**Background**

Paint shops that spray large parts by hand want to hand the work to robots. They need a six-axis painting robot arm that stands on the booth floor and is run from a cabinet outside. The shops run the arms themselves and pay for every repair and every hour of standstill. The air in the booth carries solvent vapour and overspray.

**Goals**

- Carry 15 kg of spray gear, with its centre of mass up to 100 mm ahead of the tool flange.
- Reach 2,054 mm from the vertical turning axis to the wrist centre, the figure that the booths are laid out for.
- Swing through at least 160° about the vertical.
- Turn the three large joints at 90°/s or more, and each wrist joint at 300°/s.
- Repeat a position to ±0.5 mm at the flange.
- Bring a 35 mm bundle of paint and air hoses to the spray gear, with nothing hanging where it could wipe wet paint.
- Let the motors of the three large joints be changed on site, without lifting the arm off.

**Constraints**

- Mass at most 540 kg.
- The base with its fittings stands on 800 x 600 mm.
- Floor anchors: four M20 on a square of 440 mm.
- Spray gear interface: six M6 on a circle of 100 mm, an 80 H7 recess and a 6 H7 dowel hole.
- Supply: three-phase 200 V, 5 kVA, and clean compressed air.
- Fit for explosive atmospheres to IEC 60079.
- 300 arms a year, each built for at most 28,000 dollars without its cabinet.
- The maker is a machine builder with a general workshop and a jobbing foundry nearby. A tool for a single piece must pay for itself within a year. Assembly is by hand.

## Design

The joints are J1 (turning), J2 (shoulder), J3 (elbow) and J4 to J6 (wrist). Masses of assemblies are estimates until the first arm is weighed.

**1. What 15 kg at full stretch asks of each joint**

- J2, arm stretched level: (68 x 0.55 + 51 x 1.1 + 24 x 1.5 + 9 x 1.8 + 15 x 2.0) x 9.81 = about 1,700 N m. The terms are lower arm, elbow, forearm, wrist and payload, in kg and m.
- J3, same masses from the elbow on: (51 x 0.25 + 24 x 0.65 + 9 x 0.95 + 15 x 1.15) x 9.81 = about 530 N m.
- J4, wrist folded: the payload's centre is 270 mm off the axis, so 147 N x 0.27 = 40 N m, and the wrist's own 9 kg adds less than 10.
- J5: 205 x sin 60° = 178 mm, so 26 N m.
- J1 lifts no weight, it only turns inertia, about 340 kg m².

**2. Hoses through the wrist, not round it**

A wrist with right-angled joints is simpler, but the bundle must then turn 90° in one place or loop outside over wet paint. I use three rolls whose axes stand 60° to each other, so the bundle meets two bends of 60°. The passage is 46 to 48 mm wide, and 44 in the nylon liners that keep the hoses off the gears.

**3. Wrist motors behind the forearm**

Three motors with gearheads weigh 3 x 2.8 = 8.4 kg. At the wrist they would add 8.4 x 9.81 x 0.8 = 66 N m to J3 and block the passage. They sit in the elbow housing and drive three nested tubes:

- outer, 96 x 6 mm: carries the first wrist body (J4);
- middle, 72/60 mm: turns J5 through a bevel pair;
- inner, 58/46 mm: turns J6 through an idler on the J5 axis.

Each drive is a 400 W motor, a 20:1 planetary gearhead and 26:65 spur teeth, 50:1 in all. Rated torques are 55, 52 and 38 N m. The outer tube's spindle runs in two ball bearings whose centres are 84 mm apart.

**4. An elbow motor at the elbow**

A push rod from the shoulder would take the 17.5 kg J3 drive off the arm and save J2 17.5 x 9.81 x 0.85 = 146 N m. It would also put two more bearings out in the overspray for the operator to maintain. The drive stays at the elbow.

**5. Three large joints on bought reducers**

| Joint | Motor | Ratio | Rated | Needed |
|---|---|---|---|---|
| J1 | 2.5 kW | 159:1 | 1,500 N m | 340 x 1.75 / 0.4 = about 1,490 N m, to reach 100°/s in 0.4 s |
| J2 | 3.5 kW | 156:1 | 1,600 N m | about 1,700 N m |
| J3 | 1.3 kW | 141:1 | 600 N m | about 530 N m |

The cycloidal reducers bring their own main bearings, so no joint needs a second set. J2 is over its rating at full stretch. That rating sets the reducer's life in running, not the most it can bear, which is 4,000 N m in starts and stops. A start as quick as J1's asks less than 1,700 + 1,490 = 3,190 N m, since J1 turns the same arm farther from its axis. The motor can hold 16.7 x 156 = about 2,600 N m before losses. An arm paints stretched only for moments and its brake holds it when parked, so this reducer stays for now; its life on a painting cycle has to be worked out, and a larger one must go in if that falls short.

The J1 motor stands in the turret, because the sockets and their plugs fill the back of the base. Its reducer is hollow, and the harness rises through a tube of 44 mm bore.

**6. Keeping vapour from the motors**

Six flameproof motors would be heavy where weight costs most. Instead the rooms of the motors, from the base to the elbow housing, form one purged enclosure. Three hoses blow clean air onto the J2, J3 and wrist motors, and it flows back through the links to an outlet in the base. At 200 L/min for 4 minutes, 800 L pass before the drives start. A relief valve opens at 8 kPa.

Covers seal on gaskets or liquid gasket, and turning joints on lip seals. Where a lip would wear a casting, it runs on a hardened stainless sleeve.

**7. Iron that stands, aluminium that swings**

Base, turret plate and turret are ductile iron, which is cheap and stiff, and J2 doesn't lift them. Lower arm, elbow housing, gear case and wrist bodies are A356; in iron they would weigh over 2.5 times as much, with J2 already over its rating. The price aim and 300 a year settle sand casting, since metal moulds for pieces this large wouldn't pay back in a year.

**8. Stops**

J1 and J3 have polyurethane pads on steel blocks, whose tenons take the blow. J2 lands on a pad at the back of its swing and on a block at the front. At 100°/s the stretched arm brings 340 x 1.75² / 2 = about 520 J to J1's stop. Whether the stops of J1 to J3 bear a hit at full speed has yet to be calculated. The wrist has no stops, so only the controller keeps J4 to J6 within a turn each way.

**9. Cables**

Power and signal cables enter by glands that face their sockets. The harness climbs through J1, crosses J2 in a fixed duct on the far side, runs up inside the lower arm and loops through the near elbow cover to the wrist motors. It is tied down on both sides of each of these joints. The wrist's part unplugs behind the access plate.

**Making**

- Sand castings: draft 1.2° on most walls, stock on joint faces, and walls from 6 mm on covers to 18 mm on the base. Cover screws sit in open flutes, so no long bosses are needed.
- Spur gears and pinions: 16MnCr5, hobbed and case-hardened. For now the flanks stay as hardened, which costs 0.16 mm of play a mesh in the wrist drives.
- Bevel gears: 42CrMo4, turned, with teeth milled by a ball cutter, so no special gear machine is needed. Teeth are induction-hardened.
- Tubes: precision steel tube. The outer one is welded to its two flanges, which are then finished in line.
- Sheet covers and brackets: laser-cut, and bent or rolled where needed.
- Gaskets: die-cut NBR, the curved front one laser-cut.
- Bought: motors, reducers, gearheads, bearings, seals, pads, fittings.

**Assembly and service**

1. Bolt the J1 reducer under the turret plate and lower both into the base. Fit the J1 motor, then the turret.
2. Fit the J2 reducer and motor, lower arm and shoulder duct.
3. Fit the J3 drive and elbow housing.
4. Build the wrist drives on their plate, with their part of the harness, bolt it on with the gear case, and fit the elbow cover.
5. Nest the tubes on the bench and slide them in from the front, turning each into mesh.
6. Assemble the wrist dry, read the play of each bevel pair, and choose three shims. Then fit it for good.
7. Draw in the rest of the harness, test the earthing, close the covers and fill the grease.

The J1 motor lifts out under the turret lid, J2's comes out under the near dome and J3's under the elbow cap. Prop the arm before J2's or J3's comes out, because the brake leaves with the motor.

**Check against the brief**

- Payload 15 kg: met for strength, not shown for life. At full level stretch J2 goes over its rating, about 1,700 against 1,600 N m, which its reducer bears but pays for in life; how much has to be worked out on a painting cycle.
- Reach: met; 290 + 850 + √(320² + 856.2²) = 2,054 mm. A forearm of 855 mm would fall 1 mm short.
- Swing: met, 180°.
- Speed: met joint by joint, with 100, 100 and 110°/s, and 360°/s or more in the wrist. The wrist drives add up, so all three joints at 300°/s would ask 7,500 rpm of the J6 motor, which stops at 6,000.
- Repeatability: missed when the load reverses, else to be tested. Tooth play alone then moves the flange of a straight wrist by 0.58 mm through J4's gears and 0.65 mm through J5's, together more than the band of 1.0 mm. It holds only while the load keeps the flanks on one side. The spur gears of J4 and J5 must be ground after hardening and run with less play, which adds cost. How little has to be worked out, since J5's bevels keep 0.2 / 52.5 x 91 = 0.35 mm of the band and the gearheads and J1 to J3 need a share.
- Hoses: met for width, 44 mm at the narrowest, and from the elbow's rear to the flange they run inside. Their way from the floor up to the elbow is left to the paint shop. Loops could hang into wet paint there, so three clips for the bundle must come in the arm's box, with screws for the M8 threads on the base's flank and the lower arm; the model has the threads but not the clips yet, and the slack at J1 to J3 has to be tried out. How they take the bends is to be tested.
- Motor change: met for J1 to J3.
- Mass: not shown. From the lower arm on it is about 68 + 51 + 24 + 9 = 152 kg; base and turret must be added up from the model, and the first arm weighed, against 540 kg.
- Base area: met, about 700 x 496 mm with glands.
- Floor and tool interfaces: met; four 22 mm holes for M20 on a square of 440 mm, and six M6 on a circle of 100 mm with an 80 H7 recess and a 6 H7 dowel hole.
- Supply: 200 V met. 5 kVA is to be tested on a painting cycle, since the motors' ratings add up to 8.5 kW. The purge takes 200 L/min of clean air at 2 bar; the buyer must say whether the shops' lines give that.
- IEC 60079: missed for now in the earthing of forearm and wrist, which runs through bearings and gears; the rest is to be tested. Grease can break that path and let a charged part spark, so J4, J5 and J6 each need an earthing brush. Where each brush can run clear of grease and overspray has to be worked out. The encoder battery stays live without purge air, so its circuit must be proved intrinsically safe.
- Cost and tool payback: not costed; both need pricing at 300 a year, against 28,000 dollars an arm, before release. Sand castings, iron below the shoulder, bought reducers and ball-milled bevels serve them.
- Castings: radiograph the first turrets and elbow housings at their heavy places.

The model that follows has no earthing brushes, ground wrist gears or hose clips yet. All three hold up its release.

design.py (build123d, millimetres) builds the pieces and their assembly, and ends with product, the parts list, where each made piece names the folder of its shop programs. Its other words: bodies: what moves as one, the first standing still; joins: how the copies of a body hold; joints: a tree, each at 0 in the pose drawn; couples: gears, screws, belts and cables; order: each copy with the way it comes from, and how far; show: about six seconds of the product at work; stands: false if it is held, hung or bolted down; mounted: what a wall, door or bench holds; yearly: how many are made in a year; spec: the ratings, loads, sizes and flows of such a product; drives: what moves each axis; tools: tool points with their payload; unit: two parts of one bought reducer or screw; harnesses: wires and cables with their ends, holds and runs, cut to length; tolerances: datums, sizes and fits that matter, by piece. Part 1 of 5:

FILE: design.py
"""Six-axis painting robot with a hollow three-roll wrist: reach 2054, payload 15 kg, purged motor chambers."""
import math
from collections import namedtuple
from functools import cache

from build123d import *


# ---------------------------------------------------------------- axes and pose
SHOULDER_AHEAD, SHOULDER_HIGH = 290, 580
ARM_LONG = 850
ELBOW_OFFSET, FOREARM_LONG = 320, 856.2
WRIST_TILT, WRIST_LONG, FLANGE_OUT = 60, 100, 105
ARM_LEAN, FOREARM_RISE = 45, 15

# ---------------------------------------------------------------- gearing
TURRET_MODULE, TURRET_PINION_TEETH, CENTRE_TEETH = 2, 23, 69
SPUR_MODULE, PINION_TEETH, GEAR_TEETH, GEAR_WIDE = 1.5, 26, 65, 12
Bevel = namedtuple("Bevel", "teeth face")
BEVEL_MODULE, LARGE_BEVEL, SMALL_BEVEL = 3, Bevel(35, 11), Bevel(24, 9)
# Backlash comes off each tooth. The flanks stay as hardened, so it has room for the quench, the shrink fits and the centres' tolerance
PRESSURE_ANGLE, TURRET_BACKLASH, SPUR_BACKLASH, BEVEL_BACKLASH = 20, 0.1, 0.08, 0.1
TURRET_CENTRES = TURRET_MODULE * (TURRET_PINION_TEETH + CENTRE_TEETH) / 2
SPUR_CENTRES = SPUR_MODULE * (PINION_TEETH + GEAR_TEETH) / 2
FOREARM_ROLL, WRIST_TWIST = 360 / GEAR_TEETH, -360 / LARGE_BEVEL.teeth

# ---------------------------------------------------------------- shop sizes
DRAFT = 1.2
CAST_EDGE, CAST_BEVEL = 1.5, 1  # the radius or the bevel of a cast edge that a hand meets
GASKET, GASKET_FREE = 1.2, 1.5  # squeezed by a fifth
SLIP, JOURNAL, PRESS = 0.03, 0.02, 0.06  # on the diameter of the shaft: under size, m6 for a bearing, and t6
TIGHT = 0.02  # an N6 bore, under its nominal size; no bearing has more than one tight ring
LEAD_IN, SPOT_FACE, HOLDING_HOLE = 0.5, 2, 8
NIP = 0.5  # left open, so that screws or a hub clamp a bearing ring
FLOAT = 1.5  # behind a bearing ring that slides in its seat
PITCH = {3: 0.5, 4: 0.7, 5: 0.8, 6: 1, 8: 1.25, 10: 1.5, 12: 1.75, 16: 2}
CLEARANCE = {3: 3.4, 4: 4.5, 5: 5.5, 6: 6.6, 8: 9, 10: 11, 12: 13.5}
HEAD = {3: (5.5, 2.5), 4: (7, 3), 5: (8.5, 4), 6: (10, 5), 8: (13, 6), 10: (16, 8), 12: (18, 10)}  # ISO 4762: across, key
SUNK_HEAD = 2.24  # ISO 10642: across the head, in diameters
BUTTON_HEAD = 1.75, 0.55  # ISO 7380: across the head and its height, in diameters
DRILL_POINT = 140


def sin(a):
    return math.sin(math.radians(a))


def cos(a):
    return math.cos(math.radians(a))


def tan(a):
    return math.tan(math.radians(a))


def polar(r, a):
    return r * cos(a), r * sin(a)


def circle_of(d, count, first=0):
    return tuple(polar(d / 2, first + 360 * k / count) for k in range(count))


def grid(xs, ys):
    return [(x, y) for x in xs for y in ys]


def both_sides(half):
    """Corners of a figure that is symmetric about X, from those of one side."""
    return [*half, *((x, -y, r) for x, y, r in reversed(half) if y)]


def oblong(x0, x1, y0, y1, r):
    return [(x0, y0, r), (x1, y0, r), (x1, y1, r), (x0, y1, r)]


def near(x, y, z):
    """A seat that faces -Y; its own y points up."""
    return Plane((x, y, z), x_dir=(1, 0, 0), z_dir=(0, -1, 0))


def far(x, y, z):
    """A seat that faces +Y; its own y points down."""
    return Plane((x, y, z), x_dir=(1, 0, 0), z_dir=(0, 1, 0))


def above(x, y, z):
    return Plane((x, y, z), x_dir=(1, 0, 0), z_dir=(0, 0, 1))


def below(x, y, z):
    return Plane((x, y, z), x_dir=(1, 0, 0), z_dir=(0, 0, -1))


def radial(r, a, z):
    """A seat on a cylinder about Z."""
    return Plane((*polar(r, a), z), x_dir=(0, 0, 1), z_dir=(*polar(1, a), 0))


class Belt(list):
    """Circles (x, y, r), anticlockwise, with a taut band round them as the figure's outline."""


# A pattern of screws on a joint face: thread, length, what lies under the head, places, counterbore, gasket, washer.
Screws = namedtuple("Screws", "d length grip points sink gasket washer", defaults=(0, 0, 0))
Ring = namedtuple("Ring", "bore outside wide")
ONE = [(0, 0)]
WASHERS = {8: Ring(8.4, 16, 1.6), 10: Ring(10.5, 20, 2), 12: Ring(13, 24, 2.5)}  # ISO 7089, hardened, where class 12.9 heads bear on aluminium

# ---------------------------------------------------------------- bought drives
Motor = namedtuple("Motor", "frame flange pilot pilot_long shaft shaft_long key body rotor brake brake_long encoder_long screws")
J1_MOTOR = Motor(130, 12, 110, 5, 22, 39, 6, 150, 72, 110, 42, 30, Screws(8, 25, 12, circle_of(145, 4, 45)))
J2_MOTOR = Motor(180, 18, 114.3, 3, 35, 44, 10, 150, 104, 140, 46, 32, Screws(12, 35, 18, circle_of(200, 4, 45)))
J3_MOTOR = Motor(130, 12, 110, 5, 22, 39, 6, 98, 72, 100, 38, 28, J1_MOTOR.screws)
WRIST_MOTOR = Motor(60, 7, 50, 3, 14, 28, 5, 82, 32, 58, 34, 24, Screws(5, 16, 7, circle_of(70, 4, 45)))
# Cycloidal reducers: z = 0 is the seat of the case's flange, +z points to the output.
Reducer = namedtuple("Reducer", "flange flange_long pilot behind body_long output long hollow case_screws output_screws ratio")
J1_REDUCER = Reducer(290, 28, 246, 10, 66, 210, 78, 56, Screws(10, 45, 28, circle_of(268, 16, 11.25)), Screws(12, 40, 22, circle_of(176, 12, 15)), 53)
J2_REDUCER = Reducer(240, 28, 202, 30, 46, 176, 62, 52, Screws(10, 45, 28, circle_of(221, 16, 11.25)), Screws(12, 45, 22, circle_of(148, 12, 15), 26, washer=WASHERS[12].wide), 156)
J3_REDUCER = Reducer(184, 20, 150, 10, 58, 126, 68, 38, Screws(8, 40, 21, circle_of(168, 12), 18, washer=WASHERS[8].wide),
                     Screws(10, 40, 18, circle_of(98, 10, 18), 22, washer=WASHERS[10].wide), 141)
J2_DOWEL, J3_DOWEL = ((74, 0),), ((49, 0),)  # between two screws of the output, to clock its link
REDUCER_PILOT_LONG, INPUT_SCREW = 10, Screws(6, 45, 33, ONE, 11)
GEARHEAD_D, GEARHEAD_LONG, GEARHEAD_PILOT, GEARHEAD_SHAFT, GEARHEAD_SHAFT_LONG, GEARHEAD_KEY = 60, 86, 40, 14, 30, 5
GEARHEAD_CARRIER, GEARHEAD_SUN = [(44, -52, -26), (17, -26, 5)], [(26, -81, -53), (34, -70, -62), (10, -53, -36)]  # diameter, from, to
GEARHEAD_SCREWS = Screws(5, 25, 18, circle_of(52, 4, 45), 10)

# ---------------------------------------------------------------- bearings and seals
J1_SEAL, TUBE_SEAL, J2_SEAL, DUCT_SEAL = Ring(290, 320, 15), Ring(50, 65, 8), Ring(230, 260, 12), Ring(200, 220, 10)
J3_SEAL, COVER_SEAL = Ring(150, 166, 8), Ring(160, 180, 10)
J4_SEAL, J5_SEAL, J6_SEAL, PASSAGE_SEAL = Ring(145, 165, 10), Ring(140, 152, 7), Ring(85, 100, 9), Ring(55, 68, 8)
J4_FRONT, J4_REAR = Ring(100, 140, 20), Ring(85, 120, 18)  # 6920, 6917
J4_WAY = 132  # the bore behind the front bearing: it lets the lock nut pass, and leaves a shoulder of 4
MIDDLE_BEARING, INNER_BEARING = Ring(70, 90, 10), Ring(55, 72, 9)  # 6814, 6811
SNAP_RING = Ring(68.6, 73.2, 1.5)  # SB 72, as it lies in its groove
PINION_BEARING, CUP_TIGHT = Ring(18, 24, 12), 0.03  # drawn needle cup HK 1812, in an R6 bore
J5_BEARING, J6_BEARING, IDLER_BEARING = Ring(130, 160, 15), Ring(80, 96, 8), Ring(60, 90, 13)  # crossed rollers RB13015, RA8008, CRBH6013
# Shims are picked from graded strip, and drawn at their nominal thickness. "Idler", "J6" and the middle shim set the bevels; "J4" and "Tube" take up a bearing's end play
SHIM = 0.5
SHIMS = {name: Ring(bore, ring.outside - 0.4, SHIM) for name, bore, ring in (("J4", J4_WAY, J4_FRONT), ("Tube", 68, INNER_BEARING), ("Idler", 83, IDLER_BEARING), ("J6", 90, J6_BEARING))}
SLEEVE_WALL, SLEEVE_SHRINK = 4, 0.09  # hardened wear sleeves, where a lip would run on aluminium
PLUG = Screws(10, 8, 0, ONE)  # grease and drain plugs
PLUG_FACE, SCALLOP_R, SCALLOP_BEVEL_R = 16, 31.5, 20  # each plug in a cast wall seals on a spot face, or on a flat that runs out with the radius of a side cutter
GREASE_WAY, GREASE_HOSE = PLUG.d - PITCH[PLUG.d], 8
NOZZLE_STUD, NOZZLE_HIGH, NOZZLE_MOUTH = Screws(6, 8, 0, ONE), 22, radial(18, 0, 13)
DOWEL_D, DOWEL_SLIP, DOWEL_LONG, DOWEL_DEEP, DOWEL_FLOAT = 8, 8.03, 20, 11, 1  # driven into one piece, and slipped into the other
# A gauge with two pins goes into the zero holes on both sides of a joint: turret ahead, lower arm upright, forearm level, wrist folded down
ZERO_D, ZERO_DEEP = 4, 6

# ---------------------------------------------------------------- end stops
Pad = namedtuple("Pad", "d high stud")
J1_PAD, J2_PAD, J3_PAD = Pad(30, 30, Screws(8, 10, 0, ONE)), Pad(40, 20, Screws(10, 12, 0, ONE)), Pad(25, 20, Screws(8, 10, 0, ONE))
# A steel block on +X of its joint's axis, with a pad on each of its two radial faces. Its tenon takes the blow, in a pocket of the casting.
Stop = namedtuple("Stop", "inner outer half_angle high pad pad_r pad_z tenon screws")
J1_STOP = Stop(174, 206, 11, 35, J1_PAD, 194, 19, oblong(177, 203, -30, 30, 11), Screws(10, 45, 29, grid([193], (-11, 11)), 18))
J3_STOP = Stop(96, 141, 12, 27, J3_PAD, 111, 14, oblong(106, 138, -20, 20, 13), Screws(10, 40, 21, grid([127], (-10, 10)), 18))
TENON_DEEP, STOP_GAP = 5, 1
# The forward J2 stop: the end of the hub's rib lands square on a block, which a lug of the turret backs. Its screws lie outside the rib's path.
J2_BACK, J2_FORWARD, J2_OVERRUN = 50, 100, 2  # degrees from the upright arm, and on to the block
RIB_R, RIB_NEAR, RIB_FAR, RIB_END = 194, 13, 59, 98
BUFFER_INNER, BUFFER_OUTER, BUFFER_HALF, BUFFER_THICK = 172, 216, 24, 16
BUFFER_PLAN, BUFFER_SCREWS = oblong(BUFFER_INNER, BUFFER_OUTER, -BUFFER_HALF, BUFFER_HALF, 2), Screws(6, 16, 4, grid([206], (-14, 14)), 11)

# ---------------------------------------------------------------- base
BASE_HIGH, BASE_WALL, FOOT_HIGH, FLOOR_RECESS, BASE_RIM = 270, 18, 25, 11, 38
BASE_PLAN = both_sides([(-332, 0, 272), (-205, -181, 50), (-70, -235, 120), (62, -235, 120), (354, -139, 40), (394, 0, 380)])
FOOT_PLAN = both_sides([(-200, -148, 0), (-262, -172, 15), (-262, -248, 35), (333, -248, 35), (352, -112, 0)])
FOOT_RELIEF = oblong(-32, 100, -262, 262, 12)
ANCHORS, ANCHOR_HOLE = grid((-220, 220), (-220, 220)), 22  # M20 on a square of 440
FOOT_PINS, FOOT_PIN_HOLE = [(-165, 228), (290, 215)], 12
WELL_R, WELL_UNDER, TRACK_R, TRACK_FLOOR, TRACK_LUG = 153, 172, 194, 232, 113
WELL_PORTS = PLUG._replace(points=[polar(140, a) for a in (80, 100)])  # hoses lead from here to the J1 grease plugs in the flank
PLATE_Z = BASE_HIGH + 2
WELL_FLOOR = PLATE_Z - J1_REDUCER.long
J1_SEAL_Z = BASE_HIGH - 1 - J1_SEAL.wide
DOOR_R, DOOR_HALF, DOOR_OPEN, DOOR_LOW, DOOR_TOP, DOOR_THICK = 276, 33, 25, 14, 230, 3
DOOR_EDGE = 0.4
DOOR_SCREW = Screws(6, 16, DOOR_THICK, ONE, 0, GASKET)
DOOR_SPOTS = grid((150, 210), (DOOR_LOW + 12, DOOR_TOP - 12))
DOOR_SEATS = [radial(DOOR_R, a, z) for a, z in DOOR_SPOTS]
# The curved cover keeps the paint off a flat hatch, which shuts the purged room
HATCH_SEAT, HATCH_WALL, HATCH_MARGIN = Plane((-248, 0, 117), x_dir=(0, 1, 0), z_dir=(-1, 0, 0)), 20, 8
DOOR_WINDOW = (24, 210)
BASE_MARK, MARK_D, MARK_DEEP, BASE_ZERO_DEEP = radial(267, 180, 255), 14, 5, 14
ENTRY_SEAT = Plane((382, 0, 130), x_dir=(0, 1, 0), z_dir=(1, 0, 0))
ENTRY_PLAN, ENTRY_WINDOW = oblong(-95, 95, -85, 85, 12), oblong(-70, 70, -60, 60, 15)
ENTRY_SCREWS = Screws(6, 16, 5, [p for p in grid((-83, 0, 83), (-73, 0, 73)) if any(p)], 0, GASKET)
# The outside earth terminal stands on a bare ear of the entry's seat, and takes a lug of 4 to 16 mm2 between two washers
TERMINAL_WASHER, TERMINAL_LOCK = WASHERS[8], Ring(8.4, 15, 0.8)
TERMINAL = Screws(8, 20, 2 * TERMINAL_WASHER.wide + TERMINAL_LOCK.wide, [(70, -105)])
TERMINAL_EAR = Belt([(x, y + rise, 12) for x, y in TERMINAL.points for rise in (0, 25)])
FLOOR_SEAT = below(0, 0, FLOOR_RECESS)  # the floor plate's screws have button heads, which stay clear of the floor
FLOOR_SCREWS = Screws(6, 16, 3, [(x, s * y) for x, y in ((-240, 62), (-185, 162), (-60, 210), (60, 210), (195, 165), (325, 118), (352, 42)) for s in (1, -1)], 0, GASKET)
WELL_SEAT = below(0, 0, WELL_UNDER)
BRACKET_THICK, PANEL_THICK = 3, 5
BRACKET_SCREWS = Screws(6, 12, BRACKET_THICK, [(0, -8), (0, 8)])
POST_SCREWS = Screws(6, 14, PANEL_THICK, BRACKET_SCREWS.points)
TIE_OFF = 44  # from a cable bracket's screws to the middle of the bundle
PANEL_X = 135
PANEL_SCREWS = POST_SCREWS._replace(points=[(0, -45), (0, 45)])
FLANK_ANGLE = math.degrees(math.atan2(BASE_PLAN[4][1] - BASE_PLAN[3][1], BASE_PLAN[4][0] - BASE_PLAN[3][0]))
FLANK = Plane(Pos(*BASE_PLAN[3][:2]) * Rot(0, 0, FLANK_ANGLE) * Rot(90 - DRAFT, 0, 0))
FLANK_PLUGS, FLANK_WALL = PLUG._replace(points=[(176, 163), (186, 46)]), 18.3
FLANK_PLUG_SEATS = [Plane(FLANK.location * Pos(x, y, -SPOT_FACE) * Rot(0, 0, 90)) for x, y in FLANK_PLUGS.points]
FLANK_THREAD = Screws(8, 10, 0, [(28, 32)])  # for a clip of the paint hoses
RATING_AT, RATING_PLAN = (236, 212), oblong(-24, 24, -22, 22, 3)

# ---------------------------------------------------------------- turret
PLATE_R, PLATE_THICK, PLATE_PILOT, PLATE_HUB, GEAR_ROOM = 247, 23, 370, 52, 36
PLATE_BOSS = Belt([(0, 0, 146), (TURRET_CENTRES, 0, 88)])
TURRET_Z = PLATE_Z + PLATE_THICK
RIM_R, RIM_THICK, COLUMN_R, COLUMN_TOP, TURRET_WALL = 250, 23, 212, 603, 13
RIM_PITCH_R = RIM_R - 16
RIM_SCREWS = Screws(12, 30, 12, [polar(RIM_PITCH_R, a) for a in range(-95, 166, 20)], 20)
RIM_TOP, RIM_MOUTH = above(0, 0, TURRET_Z + RIM_THICK + 2), 24  # the counterbores are countersunk in the sloping rim
RIM_DOWEL = [polar(RIM_PITCH_R, 95)]
RIM_BLOCK = oblong(0, 42, TURRET_Z + 12, TURRET_Z + RIM_THICK + 9, 3)
RIM_NOTCH, RIM_NOTCH_START, RIM_NOTCH_SWEEP = [(RIM_R - 7, TURRET_Z - 1), (RIM_R + 1, TURRET_Z - 1), (RIM_R + 1, TURRET_Z + 10.5), (RIM_R - 1, TURRET_Z + 8.5), (RIM_R - 7, TURRET_Z + 8, 2)], 263, 32
J1_STOP_SEAT, PLATE_ZERO = below(0, 0, 0).rotated((0, 0, 180)), radial(PLATE_R, 180, 11)
# The J1 grease leaves by a channel in the roof of the gears' room, down a plugged drilling and out to the rim, so that the teeth run under grease
J1_VENT_ANGLE, J1_VENT_R, J1_VENT_Z = 112.5, 131, 13
J1_VENT_SEAT, J1_VENT_LONG = radial(PLATE_R - SPOT_FACE, J1_VENT_ANGLE, J1_VENT_Z), PLATE_R - SPOT_FACE - J1_VENT_R
J1_VENT_FLAT = oblong(-J1_VENT_Z - 1, PLATE_THICK + 5 - J1_VENT_Z, -34, 34, 0)  # milled across the rim for its plug
J1_DROP_SEAT, J1_DROP_LONG = above(*polar(J1_VENT_R, J1_VENT_ANGLE), PLATE_HUB), PLATE_HUB - J1_VENT_Z + 3
EYE_SEATS, EYE_THREAD, EYE_FACE = [above(-135, -167, 687), above(85, 160, COLUMN_TOP - 3)], Screws(16, 27, 0, ONE), 38  # for two lifting eyes DIN 580 M16
EYE_BEVEL = 3  # round the far eye's seat, which is sunk in the roof
EYE_SUNK, EYE_SLOPE = 7.2, 21  # the near eye's seat lies so deep in the gusset's sloping back
DRUM_R, DRUM_NEAR, DRUM_FAR, HUB_ROOM = 169, -205, 9, 190
DRUM = far(-SHOULDER_AHEAD, 0, SHOULDER_HIGH)
CHEEK_Y, GUSSET_Y = -200, -135
CHEEK = [(-330, 600), (-392, 456), (-152, 284), (-80, 284), (70, 430, 30), (80, 600, 26)]
CHEEK_FOOT = oblong(-160.5, -140, 185, -CHEEK_Y, CAST_EDGE)  # where it stands out past the rim, seen from below
GUSSET = Belt([(-SHOULDER_AHEAD, SHOULDER_HIGH, 163), (72, 586, 27)])
CHEEK_RIBS = [(-30, 70, 481, 9), (-30, 38, 515, 5)]  # from x, to x, height, half width
J2_SEAT, J2_MOTOR_Y = -55, -115
J2_FLOOR_GAP = 3  # the floor behind the reducer stays as cast, and stands clear of its case and carrier
FIXTURE_HOLES = circle_of(150, 12)  # hold the casting on the mill; the motor's flange shuts them
J2_MOTOR_SEAT = near(-SHOULDER_AHEAD, J2_MOTOR_Y, SHOULDER_HIGH)
J2_NOZZLE_SEAT = Plane(J2_MOTOR_SEAT.location * Pos(0, -106))
DOME_SEAT = near(-SHOULDER_AHEAD, DRUM_NEAR, SHOULDER_HIGH)
DOME_R, DOME_MOUTH, COVER_WALL = 165, 137, 6
DOME_SCREWS = Screws(8, 25, 11, circle_of(300, 10, 18), 17, GASKET)
MOTOR_DOME, CABLE_DOME = (164, 188, 34), (32, 52, 16)  # height of the side, of the crown, and the radius between
LID_SEAT, LID_D, LID_WINDOW = above(TURRET_CENTRES, 0, COLUMN_TOP + 9), 214, 175  # the J1 motor lifts out through it
LID_SCREWS = Screws(6, 16, 5, circle_of(193, 12, 15), 0, GASKET)
DUCT_Y, DUCT_HIGH, DUCT_STEP = 110, 73, 50
DUCT_SEAT = far(-SHOULDER_AHEAD, DUCT_Y, SHOULDER_HIGH)
DUCT_TAIL, DUCT_WINDOW = oblong(100, 326, -16, 132, 16), oblong(222, 298, 16, 100, 16)
DUCT_SCREWS, DUCT_DOWELS = Screws(8, 70, 56, grid((210, 310), (0, 116)), 15), [(207, 26), (312, 90)]
DUCT_UNDERSIDE = [Belt([(0, 0, DOME_R + 2)]), [(x, -y, r) for x, y, r in DUCT_TAIL]]
DUCT_ZERO = radial(DOME_R + 2, 180, 7)
DUCT_TIE = Pos(125, 0, 14) * Rot(0, 0, 90)
J2_PAD_SEAT = above(-36, -45, COLUMN_TOP + 6)
J2_STRIKE = Plane(DRUM.location * Rot(0, 0, 270 - RIB_END - J2_FORWARD - J2_OVERRUN) * Pos(0, 0, (RIB_NEAR + RIB_FAR) / 2))  # x runs along the rib's end as it lands
BUFFER_SEAT = Plane(J2_STRIKE.location * far(0, -BUFFER_THICK, 0).location)
BUFFER_LUG = oblong(BUFFER_INNER - 1, BUFFER_OUTER + 6, -90, 4 - BUFFER_THICK, 2)
BUFFER_ROOM, BUFFER_FLOOR, BUFFER_DEEP = oblong(BUFFER_INNER - 14, BUFFER_OUTER + 13, -BUFFER_THICK, 16, 13), J2_STRIKE.offset(-BUFFER_HALF - 1), 77
DRUM_PLUG_SEAT = Plane((-SHOULDER_AHEAD - DRUM_R + 0.5 + SPOT_FACE, -36, SHOULDER_HIGH), x_dir=(0, 1, 0), z_dir=(-1, 0, 0))
J2_INLET_SEAT, J2_INLET_LONG = Plane(DRUM.location * radial(DRUM_R - 1.5 - SPOT_FACE, 157.5, -86).location), 84  # grease goes in behind the reducer, and out at the drum's plug

# ---------------------------------------------------------------- lower arm: x from J2 to J3, z to its front
ARM_WALL, ARM_SIDE, ARM_PARTING, ARM_BACK, HUB_NEAR, HUB_FAR, CROTCH = 10, -86, 84, 102, 12, 106, 694
COVER_Y, TINE_Y, CAP_Y, J3_SEAT, J3_MOTOR_Y = -130, 30, 106, 52, 84
# x, near side, rear, front, radius of the near front edge
ARM_ROWS = [(60, ARM_SIDE, -90, 122, 40), (578, ARM_SIDE, -82, 83, 16), (602, COVER_Y, -80, 82, 12), (CROTCH, COVER_Y, -76, 81, 12)]
STOP_BLOCK, STOP_BLOCK_NEAR = [(176, -81, 0), (246, -136, 4), (292, -78, 0)], -62
STOP_HOLLOW, STOP_WALL = [(183, -70, 0), (244, -118, 6), (282, -70, 0)], 13  # the block is cored out from the arm's room
TINE_ROWS = [(TINE_Y + CAST_BEVEL, Belt([(ARM_LONG, 0, 112), (680, 2, 72)])), (ARM_PARTING, Belt([(ARM_LONG, 0, 132), (680, 2, 73)]))]
CAP_PLAN = Belt([(0, 0, 143), (-176, 0, 74)])
CAP_HOOD = [(56, Belt([(0, 0, 108), (-170, 0, 44)])), (150, Belt([(0, 0, 62), (-50, 0, 44)]))]
CAP_HIGH, CAP_MARGIN = 62, 0.5
CAP_SCREWS = Screws(6, 25, 12, [*(polar(130, a) for a in (-122, -76, -26, 26, 76, 122)), (-152, 70), (-152, -70), (-220, 42), (-220, -42)], 13, GASKET)
CAP_SEAT, CAP_WINDOW = far(ARM_LONG, CAP_Y, 0), oblong(-210, -168, -32, 32, 14)
J3_NOZZLE_SEAT = Plane(CAP_SEAT.location * Pos(polar(108, 100)) * Rot(0, 0, 210))
COVER_SEAT, COVER_WINDOW = near(ARM_LONG, COVER_Y, 0), oblong(-226, -172, -26, 40, 16)
COVER_SCREWS = Screws(8, 25, 11, [(-206, 59), (-172, -52), (-232, -44)], 15)
COVER_DOWELS = [(-174, 58), (-204, -50)]
COVER_END, COVER_HALF, COVER_BACK, COVER_PARTING, COVER_HIGH, COVER_R, COVER_CENTRE = -248, 72, 50, 66, 166, 147, (6, 6)
ACCESS_SEAT = near(488, ARM_SIDE - 3, -2)
ACCESS_PLAN, ACCESS_WINDOW = oblong(-80, 80, -59, 59, 22), oblong(-57, 57, -36, 36, 14)
ACCESS_SCREWS = Screws(6, 16, 4, grid((-64, 0, 64), (-46, 46)), 0, GASKET)
ARM_BOSSES = [(near(288, ARM_SIDE - 14, 50), 11, Screws(8, 12, 0, ONE)), (near(582, ARM_SIDE - 22, 42), 10, Screws(8, 12, 0, ONE)),
              (near(270, ARM_SIDE - 14, -58), 24, Screws(12, 16, 0, ONE))]  # for paint equipment
BOSS_HOLLOW, BOSS_HOLLOW_DEEP = 34, 4
BOSS_THREADS = [(spot.offset(-deep), thread._replace(length=thread.length - deep)) for (spot, _, thread), deep in zip(ARM_BOSSES, (0, 0, BOSS_HOLLOW_DEEP))]
ARM_TIES = [near(x, ARM_BACK - ARM_WALL, z).location * Rot(0, 0, a) for x, z, a in ((452, -20, 90), (528, 0, -90))]
ARM_TIE_MOUTHS = [Plane(place * below(0, 0, -ARM_WALL).location) for place in ARM_TIES]
TINE_SEAT = near(ARM_LONG, TINE_Y, 0)
J3_STOP_SEAT = Plane(TINE_SEAT.location * Rot(0, 0, 180))
J3_INLET_R, J3_INLET_ANGLE, J3_INLET_LONG = 134, 15, 80  # grease goes in behind the reducer, and out at the elbow's hub
J3_INLET_SEAT = Plane(far(ARM_LONG, 0, 0).location * radial(J3_INLET_R - SPOT_FACE, J3_INLET_ANGLE, 71).location)
J3_INLET_FLAT = oblong(-14, 10, -16, 16, 0)  # milled across the boss for its plug
ARM_ZEROS = [above(0, HUB_FAR - 6, DRUM_R - 1), below(ARM_LONG, TINE_Y + 8, -116)]
ARM_ZERO_MOUTHS = 5.5, 7.5  # the second is countersunk in a slope
J2_SLEEVE, DUCT_SLEEVE, COVER_SLEEVE = (Ring(seal.bore - 2 * SLEEVE_WALL, seal.bore, wide) for seal, wide in ((J2_SEAL, HUB_NEAR + 5), (DUCT_SEAL, DUCT_Y + 15 - HUB_FAR), (COVER_SEAL, 20)))

# ---------------------------------------------------------------- elbow housing and gear case: z along J4 from above J3, x up
BOX_REAR, BOX_FRONT, BOX_WALL, BOX_FLANGE, MOTOR_PLATE_THICK = -128, 220, 8, 22, 24
BOX_PLAN = both_sides([(-142, 0, 0), (-140, -76, 14), (-84, -120, 14), (62, -120, 14), (111, -74, 14), (113, 0, 0)])
FLANGE_PLAN = both_sides([(-146, 0, 0), (-143, -132, 16), (74, -132, 20), (112, -82, 20), (114, 0, 0)])
CASE_SCREWS = Screws(8, 50, 36, [(x, s * y) for x, y in ((-127, 42), (-127, 117), (-56, 119), (11, 119), (54, 119), (95, 68)) for s in (1, -1)], 17)
CASE_DOWELS, CASE_DOWEL_LONG = [(-92, 118), (78, -98)], 40
# height above J3, front, rear, near side, far side
NECK_ROWS = [(5, 70, -72, -52, 22), (60, 98, -88, -62, 23), (115, 136, -100, -72, 26), (160, 172, -110, -84, 52), (215, 194, -116, -96, 92)]
HUB_R, HUB_END, HUB_MOUTH = 92, -197, 132
ELBOW_HUB = far(-ELBOW_OFFSET, 0, 0)
CLAMP_EARS, WEB_HOLES, WEB_RECESS = grid((-55, 35), (-86, 86)), circle_of(44, 6), 64  # hold the casting on the mill; the reducer's output shuts those in the web
J3_DOGS, J3_DOG_R = (-81, 59), 122  # their faces on the hub, from the neck's direction
J3_OUTLET_SEAT, HUB_ZERO = (Plane(ELBOW_HUB.location * radial(r, a, y).location) for r, a, y in ((HUB_R - SPOT_FACE, 130, -5.5), (HUB_R, 90, -25)))
TAIL_SEAT, TAIL_HIGH, TAIL_END = below(0, 0, BOX_REAR), 126, 10
TAIL_PLAN = [corner for corner in BOX_PLAN if corner[1]]
TAIL_SCREWS = Screws(6, 25, 12, [(x, s * y) for x, y in ((-128, 44), (-76, 107), (26, 108), (102, 44)) for s in (1, -1)], 13, GASKET)
BOX_PANEL, BOX_PANEL_FIELD, BOX_PANEL_Y = oblong(-78, 44, -92, 38, 6), oblong(-64, 14, -74, 24, 5), 124
BOX_SIDE, BOX_THREADS = near(0, BOX_PLAN[2][1], 0), Screws(6, 8, 0, grid((-72, 22), (58, 168)))  # for paint valves
PLATE_TIE = Plane((-66, -62, 0), x_dir=(-1, 0, 0), z_dir=(0, 0, -1))
WRIST_NOZZLE_SEAT = Plane(below(-95, 62, 0).location * Rot(0, 0, 112))
HOSE_BORE, GUIDE_D = 48, 54
FUNNEL_D, FUNNEL_SCREWS = 64, Screws(4, 16, 8, circle_of(82, 4, 45))
WRIST_DRIVES = {"J4": 180, "J5": 90, "J6": 270}  # where each pinion stands round the tubes
CASE_Z = BOX_FRONT + MOTOR_PLATE_THICK
CASE_LONG, CASE_R, CASE_ROOM, CASE_RIM, CASE_DROP = 242, 101, 93, 106, 14
CASE_BARREL, CASE_FLANGE_SIDE = above(-CASE_DROP, 0, 0), 19.5  # above this, the edge of the flange is cast with a bevel
CASE_FLANGE_ROOT, CASE_FLANGE_END = (CASE_R, 23), (210, 19)  # radius and height of the flange's sloping front
CASE_MOUTH = 19.5  # of each counterbore, a lead-in above that front
PINION_WALL, CASE_THROAT, J4_REAR_Z, CASE_FRONT_WALL = 82, 103, 136, 31
CASE_PLUG_SEATS = [near(19, SPOT_FACE - 109, 52), near(19, SPOT_FACE - 104, 90)]
SIDE_SEAT, SIDE_PLAN, SIDE_SCREWS = near(16, -106, 159), oblong(-32, 32, -39, 39, 6), Screws(5, 12, 3, grid((-24, 24), (-31, 31)))
SIGHT_HOLE, SIGHT_D, SIGHT_DEEP = Plane(SIDE_SEAT.location * Pos(-6, 14)), 20, 24  # under the side cover: it shows grease that has passed the rear bearing
GREASE_WAY_LONG, PLATE_SEAM = 60, 1.5
CAP_THICK = 28
# A ring of its own clamps the front bearing and centres the cap, so that cap and seal come off forward while the forearm stays in
J4_CLAMP, J4_CLAMP_SPIGOT = Ring(130, 172, 6), 3
J4_CLAMP_SCREWS, J4_SEAT_DEEP = Screws(5, 16, J4_CLAMP.wide, circle_of(160, 6, 30)), J4_CLAMP_SPIGOT + J4_FRONT.wide + SHIM
FRONT_SCREWS = Screws(6, 30, 20, circle_of(188, 12, 15), 11)
J4_ZERO_ANGLE, CAP_NOTCH = 278, oblong(CASE_RIM - 4, CASE_RIM + 16, -18, 18, 8)
CAP_ZERO = radial(CAP_NOTCH[0][0], J4_ZERO_ANGLE, CAP_THICK / 2)

# ---------------------------------------------------------------- wrist: z along J5 from its crossing with J4
WRIST_BACK, SEAM_Z, SEAM_R, SEAM_THREAD, SEAM_PITCH, NUT_LONG = 84, 48, 91, 172, 1.5, 28
TUBE_FLANGE_D, TUBE_FLANGE_THICK, TUBE_PILOT, TUBE_PILOT_LONG = 138, 12, 110, 5
TUBE_SCREWS = Screws(6, 22, TUBE_FLANGE_THICK, circle_of(123, 8, 22.5))
WRIST_REAR = Plane(Rot(0, WRIST_TILT, 0) * below(0, 0, -WRIST_BACK).location)
J6_SEAT = 75
WRIST_NOSE = Plane(Pos(0, 0, WRIST_LONG) * Rot(0, -WRIST_TILT, 0) * Pos(0, 0, J6_SEAT - NIP))
# angle round the inside of the bend, and the distances from there to the inner and the outer side
FIRST_BODY_ROWS = [(0, 30, 208), (15, 27, 196), (30, 24, 183), (45, 22, 170), (60, 21.5, 163.5)]
SECOND_BODY_ROWS = [(0, 32, 167), (20, 13, 152), (40, 8, 140), (60, 7, 132)]
RING_SCREWS, RING_TOP = Screws(5, 20, 11, circle_of(118, 10, 18)), SEAM_Z + 2.5
RETAINER_SCREWS = Screws(4, 20, 13.5, circle_of(112, 6, 30), 8)
RETAINER_PILOT, RETAINER_SPIGOT, SPINDLE_ROOM = 100, 7, 24  # the spigot centres the J6 seal and carries an O-ring
J6_BEARING_Z = J6_SEAT - RETAINER_SPIGOT - J6_BEARING.wide
IDLER_THROAT, IDLER_Z = 79, RING_TOP + NIP - IDLER_BEARING.wide
CLAMP_RING, CLAMP_ROOM = Ring(82, 107, 3), 8  # one holds the idler's bearing, and one the middle tube's
CLAMP_SCREWS = Screws(4, 8, CLAMP_RING.wide + NIP, circle_of(98, 10))
J5_SLEEVE = Ring(J5_BEARING.bore + SLIP, J5_SEAL.bore, 10)
LINER_SEAT, LINER_SCREWS = above(0, 0, 5), Screws(4, 12, 6, grid([35], (-6, 6)))  # on a shelf on the outer side of each bend
LINER_SHELF, NOSE_SHELF = oblong(28, 44, -14, 14, 0), WRIST_NOSE.offset(LINER_SEAT.origin.Z + NIP - J6_SEAT)
WRIST_PLUG_SEATS, WRIST_PORT_LONG = [far(-29, 82 - SPOT_FACE, -14), far(-22, 72 - SPOT_FACE, 105)], 30  # grease goes in at one, through the idler's bearing, and out at the other
WRIST_ZEROS, TUBE_ZERO = [radial(SEAM_R - 0.5, 108, 43), radial(71, 108, 84)], radial(TUBE_FLANGE_D / 2, -J4_ZERO_ANGLE, -TUBE_FLANGE_THICK / 2)


# ================================================================ sketches
def outline(figure, inset=0.0):
    """The face of a Belt, or of corners (x, y, radius), moved inward by inset. A negative radius is a chamfer."""
    bends = []
    if isinstance(figure, Belt):
        if len(figure) == 1:
            return Face(Wire.make_circle(figure[0][2] - inset, above(*figure[0][:2], 0)))
        normals = [math.degrees(math.atan2(b[1] - a[1], b[0] - a[0]) - math.acos((a[2] - b[2]) / math.dist(a[:2], b[:2]))) for a, b in zip(figure, figure[1:] + figure[:1])]
        for k, (x, y, r) in enumerate(figure):
            sweep = (normals[k] - normals[k - 1]) % 360
            bends.append([Vector(x, y) + Vector(polar(r - inset, normals[k - 1] + sweep * f)) for f in (0, 0.5, 1)])
    else:
        points = [Vector(*c[:2]) for c in figure]
        hand = math.copysign(1, sum(a.cross(b).Z for a, b in zip(points, points[1:] + points[:1])))
        for k, p in enumerate(points):
            into, out = (p - points[k - 1]).normalized(), (points[(k + 1) % len(points)] - p).normalized()
            turn = math.degrees(math.atan2(into.cross(out).Z, into.dot(out))) * hand
            p += Vector(0, 0, hand).cross(into + out).normalized() * (inset / cos(turn / 2))
            r = figure[k][2] if len(figure[k]) > 2 else 0
            if r > 0:
                r = max(r - math.copysign(1, turn) * inset, min(r, 3))
                leg = r * tan(abs(turn) / 2)
                bends.append([p - into * leg, p + (out - into).normalized() * (r / cos(turn / 2) - r), p + out * leg])
            else:
                bends.append([p + into * r, p - out * r] if r else [p])
    edges = []
    for bend, following in zip(bends, bends[1:] + bends[:1]):
        if len(bend) > 1:
            edges.append(Edge.make_three_point_arc(*bend) if len(bend) == 3 else Edge.make_line(*bend))
        if (following[0] - bend[-1]).length > 1e-6:
            edges.append(Edge.make_line(bend[-1], following[0]))
    return Face(Wire(edges))


def disc(r, x=0, y=0):
    return Belt([(x, y, r)])


def oval(x0, x1, y0, y1, fullness=0.68):
    """A full oval that is longest on y = 0."""
    middle = (x0 + x1) / 2
    return Face(Wire([Edge.make_bezier((x, 0), (x + (middle - x) * 0.02, y * fullness), (middle + (x - middle) * fullness, y), (middle, y)) for x in (x0, x1) for y in (y0, y1)]))


# ================================================================ features
def turn(profile, at=Plane.XY, mode=Mode.ADD, start=0, sweep=360):
    """Revolves corners (r, z) about the z of a plane."""
    return revolve(at.location * Rot(0, 0, start) * Plane.XZ.location * outline(profile), Axis(at.origin, at.z_dir), sweep, mode=mode)


def rod(d, z0, z1, at=Plane.XY, mode=Mode.ADD):
    return turn([(0, z0), (d / 2, z0), (d / 2, z1), (0, z1)], at, mode)


def prism(figure, z0, z1, at=Plane.XY, mode=Mode.ADD, inset=0):
    return extrude(at.offset(z0) * outline(figure, inset), z1 - z0, dir=at.z_dir, mode=mode)


def drafted(figure, z0, z1, at=Plane.XY, inset=0, edge=0, draft=DRAFT):
    """A solid that narrows from z0 to z1, where its edge may be rounded."""
    with BuildPart() as solid:
        loft([at.offset(z0) * outline(figure, inset), at.offset(z1) * outline(figure, inset + abs(z1 - z0) * tan(draft))], ruled=True)
        if edge:
            fillet(solid.faces().sort_by(Axis(at.origin, at.z_dir))[-1 if z1 > z0 else 0].edges(), edge)
    return solid.part


def holes(profile, points, at=Plane.XY):
    """A turned hollow at each point of a plane."""
    hollow = Solid.revolve(Plane.XZ * outline(profile), 360, Axis.Z)
    add([at.location * Pos(x, y) * hollow for x, y in points], mode=Mode.SUBTRACT)


def drill(d, z0, z1, points=ONE, at=Plane.XY):
    holes([(0, z0), (d / 2, z0), (d / 2, z1), (0, z1)], points, at)


def seat(d, depth, at=Plane.XY, points=ONE):
    """A bored seat with its lead-in, under the plane."""
    holes([(0, 0), (d / 2 + LEAD_IN, 0), (d / 2, -LEAD_IN), (d / 2, -depth), (0, -depth)], points, at)


def countersink(across, at, points=ONE):
    """Breaks the mouths of holes, so wide across in the plane."""
    holes([(0, 0), (across / 2, 0), (0, -across / 2)], points, at)


def open_thread(screws, at):
    """Blind threads that are left for the user, with their mouths broken."""
    tap(screws, at)
    countersink(screws.d + 2 * LEAD_IN, at, screws.points)


def thread_depths(screws):
    """Depth of the thread and of the drilled hole under the joint face."""
    thread = math.ceil(screws.length - screws.grip - screws.gasket - screws.washer + 1.5 * PITCH[screws.d])
    return thread, thread + 2 * PITCH[screws.d]


def point_of(d):
    return d / 2 / tan(DRILL_POINT / 2)


def tap(screws, at=Plane.XY, through=0):
    """Tapped holes under a joint face: blind, or through a wall that ends within the given depth."""
    if through:
        return drill(screws.d, -through, 0.5, screws.points, at)
    (thread, deep), core = thread_depths(screws), screws.d - PITCH[screws.d]
    holes([(0, 0.5), (screws.d / 2, 0.5), (screws.d / 2, -thread), (core / 2, -thread), (core / 2, -deep), (0, -deep - point_of(core))], screws.points, at)


def only(screws, first, last):
    """A run of a pattern's screws."""
    return screws._replace(points=screws.points[first:last])


def clear(screws, at=Plane.XY, sunk=14):
    """Clearance holes above a joint face, with their counterbores or spot faces."""
    drill(CLEARANCE[screws.d], -1, screws.grip + 1, screws.points, at)
    if screws.sink:
        drill(screws.sink, screws.grip, screws.grip + sunk, screws.points, at)


def dowel_holes(points, at=Plane.XY, d=DOWEL_D, deep=DOWEL_DEEP):
    pilot = round(d - 0.2, 1)
    holes([(0, 0), (d / 2, 0), (d / 2, -deep), (pilot / 2, -deep), (pilot / 2, -deep - 1), (0, -deep - 1 - point_of(pilot))], points, at)


def slot_plan(centre, point):
    """A dowel's slot points at the pilot or the other dowel, so that it only clocks the piece."""
    dx, dy = polar(DOWEL_FLOAT, math.degrees(math.atan2(point[1] - centre[1], point[0] - centre[0])))
    return Belt([(point[0] + side * dx, point[1] + side * dy, DOWEL_SLIP / 2) for side in (-1, 1)])


def dowel_seats(points, at):
    """One dowel beside a pilot takes a slot; two take a hole and a slot."""
    if points[1:]:
        dowel_holes(points[:1], at, DOWEL_SLIP)
    prism(slot_plan(*[*ONE, *points][-2:]), -DOWEL_DEEP, 0, at, Mode.SUBTRACT)


def blind_hole(spot, d=ZERO_D, deep=ZERO_DEEP):
    """A drilled hole with its point; without sizes, a zero hole."""
    holes([(0, 1), (d / 2, 1), (d / 2, -deep), (0, -deep - 0.3 * d)], ONE, spot)


def grease_port(spot, long):
    """The thread of a plug, and the drilling behind it."""
    drill(PLUG.d, -thread_depths(PLUG)[0], 0.5, at=spot)
    blind_hole(spot, GREASE_WAY, long)


def spot_face(spot):
    """The seat of a plug."""
    drill(PLUG_FACE, 0, SPOT_FACE + 1, at=spot)
    turn([(0, SPOT_FACE - 1), (PLUG_FACE / 2, SPOT_FACE - 1), (PLUG_FACE / 2 + 2, SPOT_FACE + 1), (0, SPOT_FACE + 1)], spot, Mode.SUBTRACT)


def side_face(spot, bevelled=False):
    """The seat of a plug in a heavy casting, cut from the side; the cutter's axis lies along the plane's x, and the wall on that side may be bevelled."""
    across, half = Plane(spot.origin, spot.y_dir, spot.x_dir), PLUG_FACE / 2
    stroke, bevel = (Belt([(side * half, r, r) for side in (-1, 1)]) for r in (SCALLOP_R, SCALLOP_BEVEL_R))
    prism(stroke, -half, half, across, Mode.SUBTRACT)
    if bevelled:
        add(drafted(bevel, half - LEAD_IN, half + SPOT_FACE, across, draft=45), mode=Mode.SUBTRACT)


def break_edge(at, *figures, inset=0):
    """Chamfers the edge of a milled face, whose outline these figures make together."""
    with BuildPart(mode=Mode.PRIVATE) as burr:
        for figure in figures:
            prism(figure, -2 * LEAD_IN, 0, at, inset=inset - 2 * LEAD_IN)
        for figure in figures:
            add(drafted(figure, -2 * LEAD_IN, 0, at, inset - LEAD_IN, draft=45), mode=Mode.SUBTRACT)
    add(burr.part, mode=Mode.SUBTRACT)


def stop_pocket(stop, at, through=0):
    prism(stop.tenon, -TENON_DEEP, 0, at, Mode.SUBTRACT)
    tap(stop.screws, at.offset(-TENON_DEEP), through)


def flutes(screws, figure, r, high, wall):
    """Cuts the channels that lead down a cover's side to its screws; with a wall, the ribs that they make in its room."""
    rim, floor = outline(figure).outer_wire(), 0 if wall else screws.grip + SPOT_FACE
    for x, y in screws.points:
        out = Vector(x, y) + (rim.closest_points(Vector(x, y))[0] - Vector(x, y)).normalized() * 30
        channel = Belt([(x, y, r + wall), (out.X, out.Y, r + wall + 5)])
        add(drafted(channel, high, floor, inset=(floor - high) * tan(DRAFT), edge=0 if wall else 2), mode=Mode.SUBTRACT)


def elbow_bend(rows, hinge, way, inset=0):
    """Round sections that fan out from a line along Y on the inside of the bend."""
    return [Pos(hinge) * Rot(0, way * angle, 0) * outline(disc((outer - inner) / 2, (outer + inner) / 2), inset) for angle, inner, outer in rows]


def crossing(z, plane):
    """Where a slanted end face of a wrist body crosses the height z."""
    return Vector(plane.origin.X - (z - plane.origin.Z) * plane.z_dir.Z / plane.z_dir.X, 0, z)

# ================================================================ base
@cache
def base_skin():
    with BuildPart() as skin:
        add(drafted(BASE_PLAN, 0, BASE_HIGH, edge=16))
        add(drafted(FOOT_PLAN, 0, FOOT_HIGH, edge=CAST_EDGE, draft=3))
        turn(oblong(255, DOOR_R, DOOR_LOW, DOOR_TOP, 0), start=180 - DOOR_HALF, sweep=2 * DOOR_HALF)
        prism(ENTRY_PLAN, -2, 40, HATCH_SEAT, Mode.SUBTRACT, -HATCH_MARGIN)
        for spot in (ENTRY_SEAT, HATCH_SEAT):
            prism(ENTRY_PLAN, -30, 0, spot)
        add(drafted(TERMINAL_EAR, -30, 0, ENTRY_SEAT, edge=CAST_EDGE, draft=0))
        # the reducer's well, and the track in which the J1 stop pads run up to two lugs
        add(drafted(disc(WELL_R + 2), BASE_HIGH, WELL_FLOOR + 4, edge=6, draft=2), mode=Mode.SUBTRACT)
        track = [(TRACK_R - 23.5, BASE_HIGH), (TRACK_R - 22, TRACK_FLOOR, 3), (TRACK_R + 22, TRACK_FLOOR, 3), (TRACK_R + 23.5, BASE_HIGH)]
        turn(track, mode=Mode.SUBTRACT)
        add([Rot(0, 0, 180 + s * TRACK_LUG) * drafted(oblong(TRACK_R - 28, TRACK_R + 28, 0, s * 30, 0), TRACK_FLOOR - 1, BASE_HIGH - 1, draft=2) for s in (1, -1)])
    return skin.part


@cache
def base_room():
    with BuildPart() as room:
        add(drafted(BASE_PLAN, 34, BASE_HIGH - BASE_WALL, inset=BASE_WALL + 1, edge=8))
        prism(BASE_PLAN, -10, 35, inset=BASE_RIM)
        turn([(0, WELL_UNDER), (168, WELL_UNDER, 6), (170, TRACK_FLOOR - 15, 8), (231, TRACK_FLOOR - 15, 8), (234, BASE_HIGH), (0, BASE_HIGH)], mode=Mode.SUBTRACT)
        prism(oblong(-DOOR_R, HATCH_SEAT.origin.X + HATCH_WALL, -140, 140, 0), FLOOR_RECESS, BASE_HIGH, mode=Mode.SUBTRACT)
        prism(ENTRY_WINDOW, -HATCH_WALL - 5, 10, HATCH_SEAT)
        prism(ENTRY_WINDOW, -45, 10, ENTRY_SEAT)
    return room.part


@cache
def make_base():
    with BuildPart() as base:
        add(base_skin())
        add(base_room(), mode=Mode.SUBTRACT)
        prism(BASE_PLAN, 0, FLOOR_RECESS, inset=10, mode=Mode.SUBTRACT)
        prism(FOOT_RELIEF, 0, FLOOR_RECESS, mode=Mode.SUBTRACT)
        break_edge(below(0, 0, 0), BASE_PLAN, FOOT_PLAN)
        seat(J1_SEAL.outside, BASE_HIGH - J1_SEAL_Z, above(0, 0, BASE_HIGH))
        seat(J1_REDUCER.output, 4, above(0, 0, WELL_FLOOR + 4))
        seat(TUBE_SEAL.outside, TUBE_SEAL.wide + 1, above(0, 0, WELL_FLOOR))
        drill(J1_REDUCER.hollow, WELL_UNDER, WELL_FLOOR)
        clear(J1_REDUCER.output_screws, below(0, 0, WELL_FLOOR))
        seat(ANCHOR_HOLE, FOOT_HIGH, above(0, 0, FOOT_HIGH), ANCHORS)
        seat(FOOT_PIN_HOLE, FOOT_HIGH, above(0, 0, FOOT_HIGH), FOOT_PINS)
        tap(FLOOR_SCREWS, FLOOR_SEAT)
        tap(ENTRY_SCREWS, ENTRY_SEAT)
        tap(ENTRY_SCREWS, HATCH_SEAT)
        tap(TERMINAL, ENTRY_SEAT)
        tap(WELL_EARTHS, WELL_SEAT)
        tap(BRACKET_SCREWS, below(-TIE_OFF, 0, WELL_UNDER))
        for x in (-PANEL_X, PANEL_X):
            tap(PANEL_SCREWS, below(x, 0, WELL_UNDER))
        for spot in DOOR_SEATS:
            tap(DOOR_SCREW, spot, through=26)
        for spot in FLANK_PLUG_SEATS:
            side_face(spot)
            tap(PLUG, spot, through=17)
        open_thread(FLANK_THREAD, FLANK)
        tap(WELL_PORTS, WELL_SEAT, through=WELL_FLOOR + 5 - WELL_UNDER)
        blind_hole(BASE_MARK, MARK_D, MARK_DEEP)
        blind_hole(BASE_MARK, deep=BASE_ZERO_DEEP)
    return base.part


# ================================================================ turret
@cache
def turret_plate_skin():
    with BuildPart() as skin:
        add(drafted(disc(PLATE_R), 0, PLATE_THICK + 4))
        add(drafted(PLATE_BOSS, PLATE_THICK, PLATE_HUB, draft=5))
    return skin.part


def turret_plate_room():
    with BuildPart() as room:
        add(drafted(disc(120), 0, GEAR_ROOM, edge=3, draft=1.5))
        add(drafted(Belt([(*polar(r, J1_VENT_ANGLE), 7) for r in (108, J1_VENT_R)]), GEAR_ROOM - 3, GEAR_ROOM + 7, edge=2))
    return room.part


@cache
def make_turret_plate():
    with BuildPart() as plate:
        add(turret_plate_skin())
        add(turret_plate_room(), mode=Mode.SUBTRACT)
        pilot = (PLATE_PILOT - SLIP) / 2
        turn([(pilot, PLATE_THICK), (260, PLATE_THICK), (260, PLATE_THICK + 4), (pilot - LEAD_IN, PLATE_THICK + 4), (pilot, PLATE_THICK + 4 - LEAD_IN)], mode=Mode.SUBTRACT)
        seat(J1_REDUCER.pilot, J1_REDUCER.behind + 1, below(0, 0, 0))
        seat(TUBE_SEAL.bore, PLATE_HUB, above(0, 0, PLATE_HUB))
        seat(J1_MOTOR.pilot, J1_MOTOR.pilot_long + 1, above(TURRET_CENTRES, 0, PLATE_HUB))
        drill(53, GEAR_ROOM - 1, PLATE_HUB, [(TURRET_CENTRES, 0)])
        tap(J1_MOTOR.screws, above(TURRET_CENTRES, 0, PLATE_HUB))
        tap(POST_SCREWS, above(-TIE_OFF, 0, PLATE_HUB))
        tap(J1_REDUCER.case_screws, below(0, 0, 0))
        stop_pocket(J1_STOP, J1_STOP_SEAT, through=PLATE_THICK - TENON_DEEP)
        break_edge(below(0, 0, 0), disc(PLATE_R))
        break_edge(above(0, 0, PLATE_THICK), disc(PLATE_R), inset=PLATE_THICK * tan(DRAFT))
        prism(J1_VENT_FLAT, 0, SPOT_FACE + 1, J1_VENT_SEAT, Mode.SUBTRACT)
        grease_port(J1_VENT_SEAT, J1_VENT_LONG)
        grease_port(J1_DROP_SEAT, J1_DROP_LONG)
        blind_hole(PLATE_ZERO)
        tap(RIM_SCREWS, above(0, 0, PLATE_THICK), through=PLATE_THICK)
        dowel_holes(RIM_DOWEL, above(0, 0, PLATE_THICK))
    return plate.part


def duct_step(wall=0):
    """What is left away from the column's far side for the arm's hub and the duct."""
    step = oblong(-400, DUCT_STEP + SHOULDER_AHEAD, -200, 146, 24)
    return [drafted(disc(HUB_ROOM + wall), DRUM_FAR - wall, 260, DRUM, draft=-DRAFT), drafted(step, DUCT_Y - wall, 260, DRUM, inset=-wall, draft=-4)]


@cache
def turret_skin():
    rim = TURRET_Z + RIM_THICK
    with BuildPart() as skin:
        turn([(0, TURRET_Z), (RIM_R, TURRET_Z), (RIM_R, rim, 3), (COLUMN_R + 2, rim + 2, 5), (COLUMN_R, COLUMN_TOP - 2, 14), (0, COLUMN_TOP + 7)])
        column = skin.part.shell()
        add(duct_step(), mode=Mode.SUBTRACT)
        chamfer(skin.edges(Select.NEW).filter_by(lambda edge: column.distance_to(edge @ 0.5) < 0.01).sort_by(Axis.Z), CAST_BEVEL)
        add(drafted(CHEEK, 0, -CHEEK_Y, Plane.XZ, edge=CAST_EDGE))
        add(drafted(CHEEK, 0, 1 - DRUM_FAR, Plane.XZ, edge=CAST_EDGE))
        add(drafted(GUSSET, -GUSSET_Y, -CHEEK_Y, Plane.XZ, edge=10))
        add(drafted(GUSSET, -GUSSET_Y, -GUSSET_Y - CAST_BEVEL, Plane.XZ, draft=45))
        turn([(0, DRUM_NEAR), (DOME_R, DRUM_NEAR), (DRUM_R, 0), (DRUM_R - 0.5, DRUM_FAR, CAST_EDGE), (0, DRUM_FAR)], DRUM)
        for x0, x1, z, r in CHEEK_RIBS:
            add(drafted(Belt([(x0, z, r + 3), (x1, z, r + 3)]), 194, COLUMN_R + 2 + r / 2, Plane.XZ, edge=3, draft=8))
        turn([(0, -16), (LID_D / 2 + 4, -16), (LID_D / 2 + 1, 0), (0, 0)], LID_SEAT)
        add(drafted(disc(J2_PAD.d / 2 + 5), -8, SPOT_FACE, J2_PAD_SEAT, edge=CAST_EDGE, draft=5))
        add(drafted(BUFFER_LUG, 4 - J2_STRIKE.origin.Y, BUFFER_HALF + 2, J2_STRIKE))
        add(drafted(RIM_BLOCK, COLUMN_R - 10, RIM_R - 6, Plane.XZ, edge=2))
        turn(RIM_NOTCH, mode=Mode.SUBTRACT, start=RIM_NOTCH_START, sweep=RIM_NOTCH_SWEEP)
        split(bisect_by=above(0, 0, TURRET_Z))
    return skin.part


@cache
def turret_room():
    inside, web, floor = DOME_R - 10, J2_SEAT - 18, J2_SEAT - J2_REDUCER.behind - J2_FLOOR_GAP
    with BuildPart() as room:
        turn([(0, TURRET_Z - 10), (PLATE_PILOT / 2 - 3, TURRET_Z - 10), (PLATE_PILOT / 2 - 3, TURRET_Z + 18), (COLUMN_R - TURRET_WALL + 2, TURRET_Z + 24, 6),
              (COLUMN_R - TURRET_WALL, COLUMN_TOP - TURRET_WALL - 2, 8), (0, COLUMN_TOP - TURRET_WALL + 4)])
        add(duct_step(TURRET_WALL + 2), mode=Mode.SUBTRACT)
        add(drafted([(-320, 586), (-374, 461), (-182, 323, 16), (-80, 323, 16), (40, 440, 20), (40, 586, 20)], 8, -CHEEK_Y - TURRET_WALL, Plane.XZ))
        turn([(0, DRUM_NEAR - 10), (DOME_MOUTH, DRUM_NEAR - 10), (DOME_MOUTH, DRUM_NEAR + 21), (inside, DRUM_NEAR + 27, 5), (inside + 2, web), (0, web)], DRUM)
        turn([(0, J2_MOTOR_Y), (122, J2_MOTOR_Y, 3), (124, web - 1, 6), (DRUM_R - 1, web - 1, 6), (DRUM_R - 1, 20), (0, 20)], DRUM, Mode.SUBTRACT)
        rod(26, -48, 0, J2_INLET_SEAT, Mode.SUBTRACT)
        prism(oblong(HUB_ROOM, BUFFER_OUTER + 24, -BUFFER_THICK - 24, 0, 10), -14, BUFFER_DEEP - 2, BUFFER_FLOOR, Mode.SUBTRACT)
        for spot, deep in ((J2_PAD_SEAT, 26), (EYE_SEATS[1], 44)):
            turn([(0, -deep), (20, -deep, 5), (26, 0), (0, 0)], spot, Mode.SUBTRACT)
        turn([(0, J2_MOTOR_Y - 5), (J2_MOTOR.pilot / 2 - 3, J2_MOTOR_Y - 5), (J2_MOTOR.pilot / 2 - 3, floor - 4), (J2_REDUCER.pilot / 2 - 3, floor), (J2_REDUCER.pilot / 2 - 3, J2_SEAT + 3),
              (inside, J2_SEAT + 3, 6), (inside, DRUM_FAR - 18, 6), (J2_SEAL.outside / 2 - 4, DRUM_FAR - 18), (J2_SEAL.outside / 2 - 4, DRUM_FAR + 10), (0, DRUM_FAR + 10)], DRUM)
        drill(22, -21, 0, DUCT_DOWELS, DUCT_SEAT)
        rod(LID_WINDOW, -40, 10, LID_SEAT)
        prism(DUCT_WINDOW, -25, 10, DUCT_SEAT)
    return room.part


def near_eye_mouth():
    """The chamfer round the near eye's seat, which runs out on its floor."""
    with BuildPart() as mouth:
        for rise in (-LEAD_IN, 3 * LEAD_IN):
            with BuildSketch(EYE_SEATS[0].offset(EYE_SUNK - LEAD_IN + rise).rotated((0, EYE_SLOPE, 0))):
                Ellipse((EYE_FACE / 2 + rise) / cos(EYE_SLOPE), EYE_FACE / 2 + rise)
        loft(ruled=True)
        split(bisect_by=EYE_SEATS[0])
    return mouth.part
